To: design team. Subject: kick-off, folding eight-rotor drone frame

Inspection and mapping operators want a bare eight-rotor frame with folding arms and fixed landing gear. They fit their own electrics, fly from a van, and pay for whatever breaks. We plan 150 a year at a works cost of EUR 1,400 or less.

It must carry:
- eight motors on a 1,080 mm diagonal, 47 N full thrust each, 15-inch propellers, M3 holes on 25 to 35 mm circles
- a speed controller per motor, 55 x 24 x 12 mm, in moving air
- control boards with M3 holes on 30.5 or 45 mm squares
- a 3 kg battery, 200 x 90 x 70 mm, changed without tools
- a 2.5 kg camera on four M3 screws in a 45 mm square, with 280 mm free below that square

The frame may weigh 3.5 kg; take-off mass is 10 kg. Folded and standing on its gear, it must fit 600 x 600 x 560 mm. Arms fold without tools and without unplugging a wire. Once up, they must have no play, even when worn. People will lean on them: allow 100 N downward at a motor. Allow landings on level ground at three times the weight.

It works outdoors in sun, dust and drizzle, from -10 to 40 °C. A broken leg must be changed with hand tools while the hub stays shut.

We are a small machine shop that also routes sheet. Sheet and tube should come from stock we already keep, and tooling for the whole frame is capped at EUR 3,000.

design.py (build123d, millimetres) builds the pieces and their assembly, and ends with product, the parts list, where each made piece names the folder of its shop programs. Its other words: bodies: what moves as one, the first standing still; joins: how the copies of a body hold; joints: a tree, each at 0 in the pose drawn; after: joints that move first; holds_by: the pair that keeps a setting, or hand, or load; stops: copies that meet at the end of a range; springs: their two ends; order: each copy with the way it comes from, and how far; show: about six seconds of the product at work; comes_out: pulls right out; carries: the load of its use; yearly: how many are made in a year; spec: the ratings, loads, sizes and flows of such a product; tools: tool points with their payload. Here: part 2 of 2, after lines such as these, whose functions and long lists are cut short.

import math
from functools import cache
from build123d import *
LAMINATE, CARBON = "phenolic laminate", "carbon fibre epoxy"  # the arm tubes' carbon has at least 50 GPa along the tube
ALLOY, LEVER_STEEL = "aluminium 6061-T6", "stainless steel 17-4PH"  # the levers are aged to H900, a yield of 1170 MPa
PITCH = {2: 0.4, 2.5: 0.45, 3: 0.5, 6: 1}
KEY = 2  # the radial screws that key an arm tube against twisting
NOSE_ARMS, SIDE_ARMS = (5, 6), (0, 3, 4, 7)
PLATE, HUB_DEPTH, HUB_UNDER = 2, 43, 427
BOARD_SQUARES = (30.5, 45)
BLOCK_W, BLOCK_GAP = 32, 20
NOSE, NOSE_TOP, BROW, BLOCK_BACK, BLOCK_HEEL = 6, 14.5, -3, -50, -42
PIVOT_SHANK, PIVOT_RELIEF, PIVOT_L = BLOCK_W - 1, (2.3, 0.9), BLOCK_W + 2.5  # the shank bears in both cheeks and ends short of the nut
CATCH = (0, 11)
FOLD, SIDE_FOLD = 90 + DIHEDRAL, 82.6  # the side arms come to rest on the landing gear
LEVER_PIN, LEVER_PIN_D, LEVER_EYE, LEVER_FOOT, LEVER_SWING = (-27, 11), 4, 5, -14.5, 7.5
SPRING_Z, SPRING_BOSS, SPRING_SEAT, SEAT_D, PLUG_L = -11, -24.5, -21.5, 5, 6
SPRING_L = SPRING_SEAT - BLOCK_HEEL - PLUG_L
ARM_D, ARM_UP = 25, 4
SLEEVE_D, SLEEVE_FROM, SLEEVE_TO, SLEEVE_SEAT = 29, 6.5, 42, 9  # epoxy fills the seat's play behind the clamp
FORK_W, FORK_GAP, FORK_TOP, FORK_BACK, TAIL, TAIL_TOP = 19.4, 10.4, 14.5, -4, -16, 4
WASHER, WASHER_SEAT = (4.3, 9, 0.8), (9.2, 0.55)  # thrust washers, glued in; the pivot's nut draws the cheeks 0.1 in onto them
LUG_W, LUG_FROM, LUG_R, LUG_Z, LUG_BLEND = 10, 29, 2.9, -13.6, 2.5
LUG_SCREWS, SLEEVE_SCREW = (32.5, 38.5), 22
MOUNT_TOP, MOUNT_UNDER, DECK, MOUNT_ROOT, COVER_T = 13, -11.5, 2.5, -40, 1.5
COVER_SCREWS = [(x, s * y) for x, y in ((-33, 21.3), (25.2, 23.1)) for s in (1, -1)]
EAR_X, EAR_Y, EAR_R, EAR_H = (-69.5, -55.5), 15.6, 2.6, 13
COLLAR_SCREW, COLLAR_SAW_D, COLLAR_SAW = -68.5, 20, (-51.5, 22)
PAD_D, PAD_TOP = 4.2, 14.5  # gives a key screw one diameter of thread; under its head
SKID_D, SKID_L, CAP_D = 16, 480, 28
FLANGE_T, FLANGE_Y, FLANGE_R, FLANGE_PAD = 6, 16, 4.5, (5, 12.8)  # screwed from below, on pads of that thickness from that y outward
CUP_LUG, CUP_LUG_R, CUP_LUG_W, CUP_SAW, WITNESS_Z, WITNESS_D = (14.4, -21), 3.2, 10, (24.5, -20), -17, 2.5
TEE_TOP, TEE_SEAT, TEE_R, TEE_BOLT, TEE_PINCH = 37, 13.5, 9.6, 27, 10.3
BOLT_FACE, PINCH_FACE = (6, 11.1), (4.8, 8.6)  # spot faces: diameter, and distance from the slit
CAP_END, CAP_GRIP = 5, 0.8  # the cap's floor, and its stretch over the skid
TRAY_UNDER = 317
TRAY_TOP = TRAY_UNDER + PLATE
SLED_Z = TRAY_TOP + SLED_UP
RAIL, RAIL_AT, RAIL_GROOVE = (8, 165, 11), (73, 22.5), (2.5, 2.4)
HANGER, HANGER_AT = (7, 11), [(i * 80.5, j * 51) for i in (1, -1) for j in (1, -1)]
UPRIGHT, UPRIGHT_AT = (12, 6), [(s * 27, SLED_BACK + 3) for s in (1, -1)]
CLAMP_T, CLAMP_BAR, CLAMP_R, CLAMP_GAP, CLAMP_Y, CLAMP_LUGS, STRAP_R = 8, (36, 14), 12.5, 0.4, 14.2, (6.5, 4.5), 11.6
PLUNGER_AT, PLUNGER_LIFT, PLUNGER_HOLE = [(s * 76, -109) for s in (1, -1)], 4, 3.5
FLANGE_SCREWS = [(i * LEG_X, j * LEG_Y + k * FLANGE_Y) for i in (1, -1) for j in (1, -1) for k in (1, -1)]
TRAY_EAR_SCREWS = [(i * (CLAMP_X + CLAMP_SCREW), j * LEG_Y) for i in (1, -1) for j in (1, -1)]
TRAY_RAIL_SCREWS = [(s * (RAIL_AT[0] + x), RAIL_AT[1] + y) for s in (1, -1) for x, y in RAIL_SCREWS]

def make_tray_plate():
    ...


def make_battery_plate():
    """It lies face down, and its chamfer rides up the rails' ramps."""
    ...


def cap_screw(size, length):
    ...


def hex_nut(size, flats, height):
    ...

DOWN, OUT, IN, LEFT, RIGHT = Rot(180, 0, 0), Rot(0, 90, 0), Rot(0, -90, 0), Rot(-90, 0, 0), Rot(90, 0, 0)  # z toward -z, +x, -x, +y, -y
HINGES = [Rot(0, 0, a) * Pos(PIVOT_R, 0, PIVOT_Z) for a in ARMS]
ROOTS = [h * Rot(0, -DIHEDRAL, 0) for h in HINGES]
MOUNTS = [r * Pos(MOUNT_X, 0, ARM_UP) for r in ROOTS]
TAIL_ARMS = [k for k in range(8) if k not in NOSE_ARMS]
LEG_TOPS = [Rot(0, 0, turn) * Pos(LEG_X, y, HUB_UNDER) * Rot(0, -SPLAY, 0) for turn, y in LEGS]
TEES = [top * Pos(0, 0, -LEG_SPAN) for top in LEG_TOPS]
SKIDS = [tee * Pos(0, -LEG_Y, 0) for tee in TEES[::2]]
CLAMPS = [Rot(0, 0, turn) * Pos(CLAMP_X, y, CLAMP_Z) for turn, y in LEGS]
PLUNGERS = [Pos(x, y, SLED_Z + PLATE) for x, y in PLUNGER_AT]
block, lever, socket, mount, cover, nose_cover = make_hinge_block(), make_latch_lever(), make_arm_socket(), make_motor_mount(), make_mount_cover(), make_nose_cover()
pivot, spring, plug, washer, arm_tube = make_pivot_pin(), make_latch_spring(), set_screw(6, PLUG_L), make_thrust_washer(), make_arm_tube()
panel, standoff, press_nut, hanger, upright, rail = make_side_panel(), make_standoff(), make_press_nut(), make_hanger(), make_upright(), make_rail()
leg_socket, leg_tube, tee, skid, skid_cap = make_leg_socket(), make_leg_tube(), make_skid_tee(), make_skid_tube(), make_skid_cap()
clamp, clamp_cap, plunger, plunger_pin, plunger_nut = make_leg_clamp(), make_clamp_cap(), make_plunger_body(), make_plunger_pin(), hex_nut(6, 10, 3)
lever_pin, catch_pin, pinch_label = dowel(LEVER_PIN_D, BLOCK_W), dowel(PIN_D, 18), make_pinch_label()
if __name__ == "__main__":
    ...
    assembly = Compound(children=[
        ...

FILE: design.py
        *[h * Pos(LEVER_PIN[0], -BLOCK_W / 2, LEVER_PIN[1]) * LEFT * lever_pin for h in HINGES],  # Lever pin
        *[h * Pos(SPRING_SEAT, 0, SPRING_Z) * IN * spring for h in HINGES],  # Latch spring
        *[h * Pos(BLOCK_HEEL, 0, SPRING_Z) * IN * plug for h in HINGES],  # Spring plug
        *[h * Pos(0, BLOCK_W / 2, 0) * LEFT * pivot for h in HINGES],  # Pivot pin
        *[h * Pos(0, -BLOCK_W / 2, 0) * RIGHT * hex_nut(3, 5.5, 1.5) for h in HINGES],  # Pivot nut
        *[r * socket for r in ROOTS],  # Arm socket
        *[h * Pos(CATCH[0], -9, CATCH[1]) * LEFT * catch_pin for h in HINGES],  # Catch pin
        *[h * way * Pos(0, 0, FORK_W / 2 - WASHER_SEAT[1]) * washer for h in HINGES for way in (LEFT, RIGHT)],  # Thrust washer
        *[r * Pos(x, LUG_W / 2, LUG_Z) * LEFT * cap_screw(2.5, 10) for r in ROOTS for x in LUG_SCREWS],  # Socket clamp screw
        *[r * Pos(SLEEVE_SCREW, 0, ARM_UP) * way * Pos(0, 0, SLEEVE_D / 2) * cap_screw(KEY, 3) for r in ROOTS for way in (Pos(), DOWN)],  # Socket key screw
        *[r * Pos(SLEEVE_SEAT, 0, ARM_UP) * OUT * arm_tube for r in ROOTS],  # Arm tube
        *[MOUNTS[k] * mount for k in TAIL_ARMS],  # Motor mount
        *[MOUNTS[k] * mount for k in NOSE_ARMS],  # Nose motor mount
        *[MOUNTS[k] * Pos(0, 0, MOUNT_UNDER - COVER_T) * cover for k in TAIL_ARMS],  # Mount cover
        *[MOUNTS[k] * Pos(0, 0, MOUNT_UNDER - COVER_T) * nose_cover for k in NOSE_ARMS],  # Nose cover
        *[m * Pos(x, s * EAR_Y, EAR_H / 2) * cap_screw(2.5, 12) for m in MOUNTS for x in EAR_X for s in (1, -1)],  # Collar screw
        *[m * Pos(COLLAR_SCREW, 0, 0) * way * Pos(0, 0, PAD_TOP) * cap_screw(KEY, 3) for m in MOUNTS for way in (Pos(), DOWN)],  # Collar key screw
        *[m * Pos(x, y, MOUNT_UNDER - COVER_T) * DOWN * cap_screw(2.5, 6) for m in MOUNTS for x, y in COVER_SCREWS],  # Cover screw
        *[top * leg_socket for top in LEG_TOPS],  # Leg socket
        *[Pos(x, y, HUB_UNDER - FLANGE_PAD[0]) * DOWN * cap_screw(3, 10) for x, y in FLANGE_SCREWS],  # Flange screw
        *[top * Pos(CUP_LUG[0], CUP_LUG_W / 2, CUP_LUG[1]) * LEFT * cap_screw(3, 10) for top in LEG_TOPS],  # Leg screw
        *[t * Pos(0, 0, TEE_SEAT) * leg_tube for t in TEES],  # Leg tube
        *[t * tee for t in TEES],  # Skid tee
        *[t * Pos(BOLT_FACE[1], 0, TEE_BOLT) * OUT * cap_screw(2.5, 25) for t in TEES],  # Tee screw
        *[t * Pos(-BOLT_FACE[1], 0, TEE_BOLT) * IN * hex_nut(2.5, 5, 2) for t in TEES],  # Tee nut
        *[t * Pos(PINCH_FACE[1], 0, TEE_PINCH) * OUT * cap_screw(2.5, 20) for t in TEES],  # Skid screw
        *[s * skid for s in SKIDS],  # Skid tube
        *[s * way * Pos(0, 0, -SKID_L / 2 - CAP_END) * skid_cap for s in SKIDS for way in (LEFT, RIGHT)],  # Skid cap
        Pos(0, 0, TRAY_UNDER) * make_tray_plate(),  # Tray plate-1
        *[Pos(x, y, TRAY_TOP) * Rot(0, 0, 0 if x > 0 else 180) * hanger for x, y in HANGER_AT],  # Hanger
        *[Pos(x, y, TRAY_TOP) * upright for x, y in UPRIGHT_AT],  # Upright
        *[Pos(x, y, HUB_UNDER + PLATE) * cap_screw(3, 8) for x, y in HANGER_AT + UPRIGHT_AT],  # Hanger screw
        *[Pos(x, y, TRAY_UNDER) * DOWN * cap_screw(3, 8) for x, y in HANGER_AT + UPRIGHT_AT],  # Tray screw
        *[Pos(s * RAIL_AT[0], RAIL_AT[1], TRAY_TOP) * Rot(0, 0, 90 - 90 * s) * rail for s in (1, -1)],  # Rail
        *[Pos(x, y, TRAY_UNDER) * DOWN * cap_screw(3, 8) for x, y in TRAY_RAIL_SCREWS],  # Rail screw
        *[c * clamp for c in CLAMPS],  # Leg clamp
        *[c * clamp_cap for c in CLAMPS],  # Clamp cap
        *[c * Pos(CLAMP_LUGS[1], s * CLAMP_Y, 0) * OUT * cap_screw(2.5, 10) for c in CLAMPS for s in (1, -1)],  # Cap screw
        *[Pos(x, y, TRAY_TOP) * cap_screw(3, 10) for x, y in TRAY_EAR_SCREWS],  # Ear screw
        Pos(0, 0, SLED_Z + PLATE) * Rot(0, 180, 0) * make_battery_plate(),  # Battery plate-1
        *[p * plunger for p in PLUNGERS],  # Plunger body
        *[p * plunger_pin for p in PLUNGERS],  # Plunger pin
        *[p * Pos(0, 0, -PLATE) * DOWN * plunger_nut for p in PLUNGERS],  # Plunger nut
    ])


def each(piece, count, run=0):
    """Names of a run of count copies."""
    return [f"{piece}-{run * count + n + 1}" for n in range(count)]


def point(place, x=0, y=0, z=0):
    return [round(v, 4) for v in (place * Pos(x, y, z)).position]


def way(place, x=0, y=0, z=0):
    return [round(v, 6) for v in (place * Pos(x, y, z)).position - place.position]


def put(copies, direction, travel):
    return {"put": [copies] if isinstance(copies, str) else copies, "from": direction, "travel": travel}


def made(name, material, finish, **more):
    return {name: {"folder": name.lower().replace(" ", "_"), "material": material, "finish": finish, **more}}


def mount_of(k):
    """The mount and the cover of arm k."""
    if k in NOSE_ARMS:
        return [f"{piece}-{NOSE_ARMS.index(k) + 1}" for piece in ("Nose motor mount", "Nose cover")]
    return [f"{piece}-{TAIL_ARMS.index(k) + 1}" for piece in ("Motor mount", "Mount cover")]


def arm_steps(k):
    h, n, (body, lid) = ROOTS[k], k + 1, mount_of(k)
    over, under = way(h, z=1), way(h, z=-1)
    washers, root_keys, tip_keys = each("Thrust washer", 2, k), each("Socket key screw", 2, k), each("Collar key screw", 2, k)
    return [{"put": [f"Arm socket-{n}"]}, put(f"Catch pin-{n}", way(h, y=1), 22), put(f"Arm tube-{n}", way(h, x=1), 40),
            put(root_keys[0], over, 8), put(root_keys[1], under, 8), put(each("Socket clamp screw", 2, k), way(h, y=1), 14),
            put(body, way(h, x=1), 35), put(tip_keys[0], over, 8), put(tip_keys[1], under, 8), put(each("Collar screw", 4, k), over, 16),
            put(lid, under, 10), put(each("Cover screw", 4, k), under, 10), put(washers[0], way(h, y=1), 8), put(washers[1], way(h, y=-1), 8)]


def hinge_steps(k):
    h, n = HINGES[k], k + 1
    return [{"put": [f"Hinge block-{n}"]}, put(f"Latch lever-{n}", UP, 60), put(f"Lever pin-{n}", way(h, y=1), 36),
            put(f"Latch spring-{n}", way(h, x=-1), 30), put(f"Spring plug-{n}", way(h, x=-1), 16),
            {"group": f"arm {n}", "steps": arm_steps(k)}, {"put": [f"@arm {n}"], "path": [way(h, x=-0.3, z=3.2), way(h, x=40)]},
            put(f"Pivot pin-{n}", way(h, y=1), 38), put(f"Pivot nut-{n}", way(h, y=-1), 8)]


def gear_steps(side):
    s, pair = SKIDS[side], (2 * side, 2 * side + 1)
    caps = each("Skid cap", 2, side)
    return [{"put": [f"Skid tube-{side + 1}"]}, *[put(f"Skid tee-{k + 1}", way(s, y=y), 190) for k, y in zip(pair, (1, -1))],
            put(each("Leg tube", 2, side), way(s, z=1), 30), put(each("Tee screw", 2, side), way(s, x=1), 28), put(each("Tee nut", 2, side), way(s, x=-1), 8),
            put(each("Skid screw", 2, side), way(s, x=1), 26),
            put(caps[0], way(s, y=-1), 35), put(caps[1], way(s, y=1), 35)]


UP, UNDER = [0, 0, 1], [0, 0, -1]
WEAVE, BLACK, RED = "#2b2d31 plastic", "#1f2124 anodised", "#c8202a anodised"
SCREWS = {"M2x3": ["Socket key", "Collar key"], "M2.5x6": ["Cover"], "M2.5x10": ["Socket clamp", "Cap"], "M2.5x12": ["Collar"], "M2.5x20": ["Skid"], "M2.5x25": ["Tee"],
          "M3x5": ["Canopy"], "M3x8": ["Top", "Foot", "Standoff", "Hanger", "Tray", "Rail"], "M3x10": ["Leg", "Ear", "Flange"]}
CANOPY_NUTS, TRAY_NUTS, LEG_NUTS = each("Press nut", 4), each("Press nut", 4, 1), each("Press nut", 8, 1)
PLUNGER = "ring-pull index plunger M6x0.75, 3 mm pin, spring-loaded"
FOLDS = [SIDE_FOLD if k in SIDE_ARMS else FOLD for k in range(8)]
RESTS_ON = {0: ["Cover screw-4", "Skid tee-1"], 7: ["Cover screw-31", "Skid tee-2"], 4: ["Cover screw-20", "Skid tee-3"], 3: ["Cover screw-15", "Skid tee-4"]}
LATCHES_OPEN, LATCHES_SHUT = ({f"latch {n}": angle for n in range(1, 9)} for angle in (LEVER_SWING, 0))

product = {
    "name": "Folding 1080 mm carbon octocopter frame",
    "yearly": 150,
    "pieces": {
        **{k: v for name in ("Top plate", "Bottom plate", "Side panel", "Front panel", "Mount cover", "Nose cover", "Tray plate", "Battery plate", "Leg tube", "Skid tube")
           for k, v in made(name, LAMINATE, WEAVE).items()},
        **made("Arm tube", CARBON, WEAVE),
        **{k: v for name in ("Hinge block", "Arm socket", "Motor mount", "Leg socket", "Skid tee", "Rail", "Hanger", "Upright", "Leg clamp", "Clamp cap")
           for k, v in made(name, ALLOY, BLACK).items()},
        **made("Nose motor mount", ALLOY, RED, folder="motor_mount"),
        **made("Latch lever", LEVER_STEEL, "stainless steel"),
        **made("Standoff", ALLOY, RED),
        **made("Canopy", "ASA", "#23272e plastic"),
        **made("Skid cap", "rubber EPDM", "black rubber"),
        **made("Latch spring", "stainless steel 304", "stainless steel"),
        **made("Pivot pin", "stainless steel 420", "stainless steel", threads=[{"male": True, "d": 3, "pitch": 0.5, "from": [0, 0, -PIVOT_SHANK], "to": [0, 0, -PIVOT_L]}]),
        **{f"{name} screw": {"bought": f"ISO4762 {size}", "finish": "blackened steel"} for size, names in SCREWS.items() for name in names},
        "Lever pin": {"bought": "hardened stainless dowel pin 4 x 32 (ISO 8734 C1)", "finish": "stainless steel", "material": "stainless steel 420", "grams": 3.1},
        "Catch pin": {"bought": "hardened stainless dowel pin 3 x 18 (ISO 8734 C1)", "finish": "stainless steel", "material": "stainless steel 420", "grams": 1},
        "Pivot nut": {"bought": "ISO4035 M3", "finish": "blackened steel"},
        "Tee nut": {"bought": "ISO4032 M2.5", "finish": "blackened steel"},
        "Spring plug": {"bought": "ISO4026 M6x6", "finish": "stainless steel"},
        "Thrust washer": {"bought": "NYLON M4"},
        "Pinch label": {"bought": "hand-crushing warning label (ISO 7010 W024), 20 x 18 mm, self-adhesive, for outdoor use", "finish": "#f2c400 plastic", "material": "PET", "grams": 0.1},
        "Press nut": {"bought": "broaching nut M3 for laminate, knurled shank", "finish": "stainless steel", "material": "stainless steel 303", "grams": 0.3,
                      "threads": [{"male": False, "d": 3, "pitch": PITCH[3], "from": [0, 0, 1.5], "to": [0, 0, -1.5]}]},
        "Plunger nut": {"bought": "ISO4035 M6x0.75"},
        "Plunger body": {"bought": PLUNGER, "finish": "stainless steel", "material": "stainless steel 303", "grams": 3,
                         "threads": [{"male": True, "d": 6, "pitch": 0.75, "from": [0, 0, 0], "to": [0, 0, -5.5]}]},
        "Plunger pin": {"bought": PLUNGER, "finish": "stainless steel", "material": "stainless steel 303", "grams": 2.5},
    },
    "bodies": {
        "frame": ["Bottom plate-1"],
        **{f"arm {k + 1}": [f"Arm socket-{k + 1}", f"Catch pin-{k + 1}", f"Arm tube-{k + 1}", *mount_of(k),
                            *[c for piece, count in (("Thrust washer", 2), ("Socket clamp screw", 2), ("Socket key screw", 2), ("Collar screw", 4), ("Collar key screw", 2), ("Cover screw", 4))
                              for c in each(piece, count, k)]] for k in range(8)},
        **{f"lever {n}": [f"Latch lever-{n}"] for n in range(1, 9)},
        "battery plate": ["Battery plate-1", *each("Plunger body", 2), *each("Plunger nut", 2)],
        **{f"ring {n}": [f"Plunger pin-{n}"] for n in (1, 2)},
    },
    "joins": [
        *[[f"{a}-{n}", f"{b}-{n}", how] for n in range(1, 9) for a, b, how in (("Lever pin", "Hinge block", "press"), ("Catch pin", "Arm socket", "press"), ("Arm socket", "Arm tube", "clamp"), ("Arm socket", "Arm tube", "glue"))],
        *[[washer, f"Arm socket-{k + 1}", "glue"] for k in range(8) for washer in each("Thrust washer", 2, k)],
        *[[mount_of(k)[0], f"Arm tube-{k + 1}", "clamp"] for k in range(8)],
        *[[f"{a}-{n}", f"{b}-{n}", how] for n in range(1, 5) for a, b, how in (("Leg socket", "Leg tube", "clamp"), ("Clamp cap", "Leg tube", "clamp"), ("Skid tee", "Leg tube", "clamp"))],
        *[[f"{piece}-{n}", f"Skid tube-{(n + 1) // 2}", how] for n in range(1, 5) for piece, how in (("Skid tee", "clamp"), ("Skid cap", "press"))],
        *[[nut, plate, "press"] for nuts, plate in ((CANOPY_NUTS, "Top plate-1"), (TRAY_NUTS, "Tray plate-1"), (LEG_NUTS, "Bottom plate-1")) for nut in nuts],
        *[[label, "Top plate-1", "glue"] for label in each("Pinch label", 8)],
    ],
    "joints": [
        *[{"name": f"fold {k + 1}", "type": "hinge", "on": "frame", "moves": f"arm {k + 1}", "at": point(h), "axis": way(h, y=1), "range": [0, FOLDS[k]],
           "after": {f"latch {k + 1}": LEVER_SWING}, "holds_by": [f"Catch pin-{k + 1}", f"Latch lever-{k + 1}"]} for k, h in enumerate(HINGES)],
        *[{"name": f"latch {k + 1}", "type": "hinge", "on": "frame", "moves": f"lever {k + 1}", "at": point(h, LEVER_PIN[0], 0, LEVER_PIN[1]), "axis": way(h, y=1),
           "range": [0, LEVER_SWING]} for k, h in enumerate(HINGES)],
        {"name": "battery", "type": "slide", "on": "frame", "moves": "battery plate", "at": [0, 0, SLED_Z], "axis": [0, -1, 0], "range": [0, 175], "comes_out": True,
         "after": {"plunger 1": PLUNGER_LIFT, "plunger 2": PLUNGER_LIFT}, "holds_by": ["Plunger pin-1", "Tray plate-1"]},
        *[{"name": f"plunger {k + 1}", "type": "slide", "on": "battery plate", "moves": f"ring {k + 1}", "at": point(p), "axis": UP, "range": [0, PLUNGER_LIFT]} for k, p in enumerate(PLUNGERS)],
    ],
    "stops": [
        *[{"joint": f"fold {n}", "at": 0, "between": [f"Arm socket-{n}", f"Hinge block-{n}"]} for n in range(1, 9)],
        *[{"joint": f"fold {k + 1}", "at": FOLDS[k], "between": RESTS_ON.get(k, [f"Arm socket-{k + 1}", f"Hinge block-{k + 1}"])} for k in range(8)],
        *[{"joint": f"latch {n}", "at": at, "between": [f"Latch lever-{n}", f"{piece}-{n}"]} for n in range(1, 9) for at, piece in ((0, "Catch pin"), (LEVER_SWING, "Pivot pin"))],
        {"joint": "battery", "at": 0, "between": ["Battery plate-1", "Upright-1"]},
        *[{"joint": f"plunger {n}", "at": at, "between": [f"Plunger pin-{n}", f"Plunger body-{n}"]} for n in (1, 2) for at in (0, PLUNGER_LIFT)],
    ],
    "springs": [{"copy": f"Latch spring-{k + 1}", "from": ["frame", point(h, SPRING_SEAT - SPRING_L, 0, SPRING_Z)], "to": [f"lever {k + 1}", point(h, SPRING_SEAT, 0, SPRING_Z)]}
                for k, h in enumerate(HINGES)],
    # The frame is sold without electrics. The buyer's sleeved leads run from each mount through the tube, rest on the catch pin and on the lever's barrel,
    # which keep them off the hook, and are tied through the block's inner windows with 25 mm of slack for the fold.
    "order": [
        {"put": ["Bottom plate-1"]}, put(LEG_NUTS, UP, 8),
        *[step for k in range(8) for step in ({"group": f"hinge {k + 1}", "steps": hinge_steps(k)}, put(f"@hinge {k + 1}", UP, 60), put(each("Foot screw", 4, k), UNDER, 12))],
        put(each("Standoff", 4), UP, 45), put(each("Standoff screw", 4), UNDER, 12),
        put(each("Leg socket", 4), UNDER, 20), put(each("Flange screw", 8), UNDER, 40),
        put(each("Hanger", 4) + each("Upright", 2), UNDER, 40), put(each("Hanger screw", 6), UP, 50),
        put(["Front panel-1", *each("Side panel", 7)], UP, 50),
        {"group": "lid", "steps": [{"put": ["Top plate-1"]}, put(CANOPY_NUTS, UNDER, 8)]}, put("@lid", UP, 30),
        put(each("Top screw", 48) + each("Standoff screw", 4, 1), UP, 20),
        {"group": "tray", "steps": [{"put": ["Tray plate-1"]}, put(TRAY_NUTS, UP, 8), put(each("Rail", 2), UP, 15), put(each("Rail screw", 6), UNDER, 12),
                                    put(each("Leg clamp", 4), UNDER, 12), put(each("Ear screw", 4), UP, 14)]},
        put("@tray", UNDER, 30), put(each("Tray screw", 6), UNDER, 12),
        *[step for side in (0, 1) for step in ({"group": f"gear {side + 1}", "steps": gear_steps(side)}, put(f"@gear {side + 1}", way(SKIDS[side], z=-1), 140))],
        *[step for k, c in enumerate(CLAMPS) for step in (put(f"Leg screw-{k + 1}", way(c, y=1), 14), put(f"Clamp cap-{k + 1}", way(c, x=1), 20), put(each("Cap screw", 2, k), way(c, x=1), 14))],
        put("Battery plate-1", [0, -1, 0], 230),
        *[step for n in (1, 2) for step in (put(f"Plunger nut-{n}", [0, -1, 0], 20), put([f"Plunger body-{n}", f"Plunger pin-{n}"], UP, 20))],
        put("Canopy-1", UP, 30), put(each("Canopy screw", 4), UP, 35),
        put(each("Pinch label", 8), UP, 10),
    ],
    "show": [
        {"move": LATCHES_OPEN, "seconds": 0.4},
        {"move": {f"fold {k + 1}": FOLDS[k] for k in range(8)}, "seconds": 1.6},
        {"move": {f"fold {n}": 0 for n in range(1, 9)}, "seconds": 1.6},
        {"move": LATCHES_SHUT, "seconds": 0.3},
        {"move": {"plunger 1": PLUNGER_LIFT, "plunger 2": PLUNGER_LIFT}, "seconds": 0.3},
        {"move": {"battery": 120}, "seconds": 0.9},
        {"move": {"battery": 0}, "seconds": 0.9},
        {"move": {"plunger 1": 0, "plunger 2": 0}, "seconds": 0.3},
    ],
    "tools": [{"on": "Tray plate-1", "at": [0, 0, TRAY_UNDER], "payload_kg": 2.5}],
    "carries": [{"on": ["Battery plate-1"], "newtons": 30}],
    "spec": {"grams": 3450,
             "mates": [["Tray plate-1", f"holes {BOARD_SQUARES[1]}"]],
             "loads": [{"on": "Motor mount-1", "newtons": 47, "way": way(MOUNTS[0], z=1), "at": point(MOUNTS[0], z=MOUNT_TOP)}]},
}
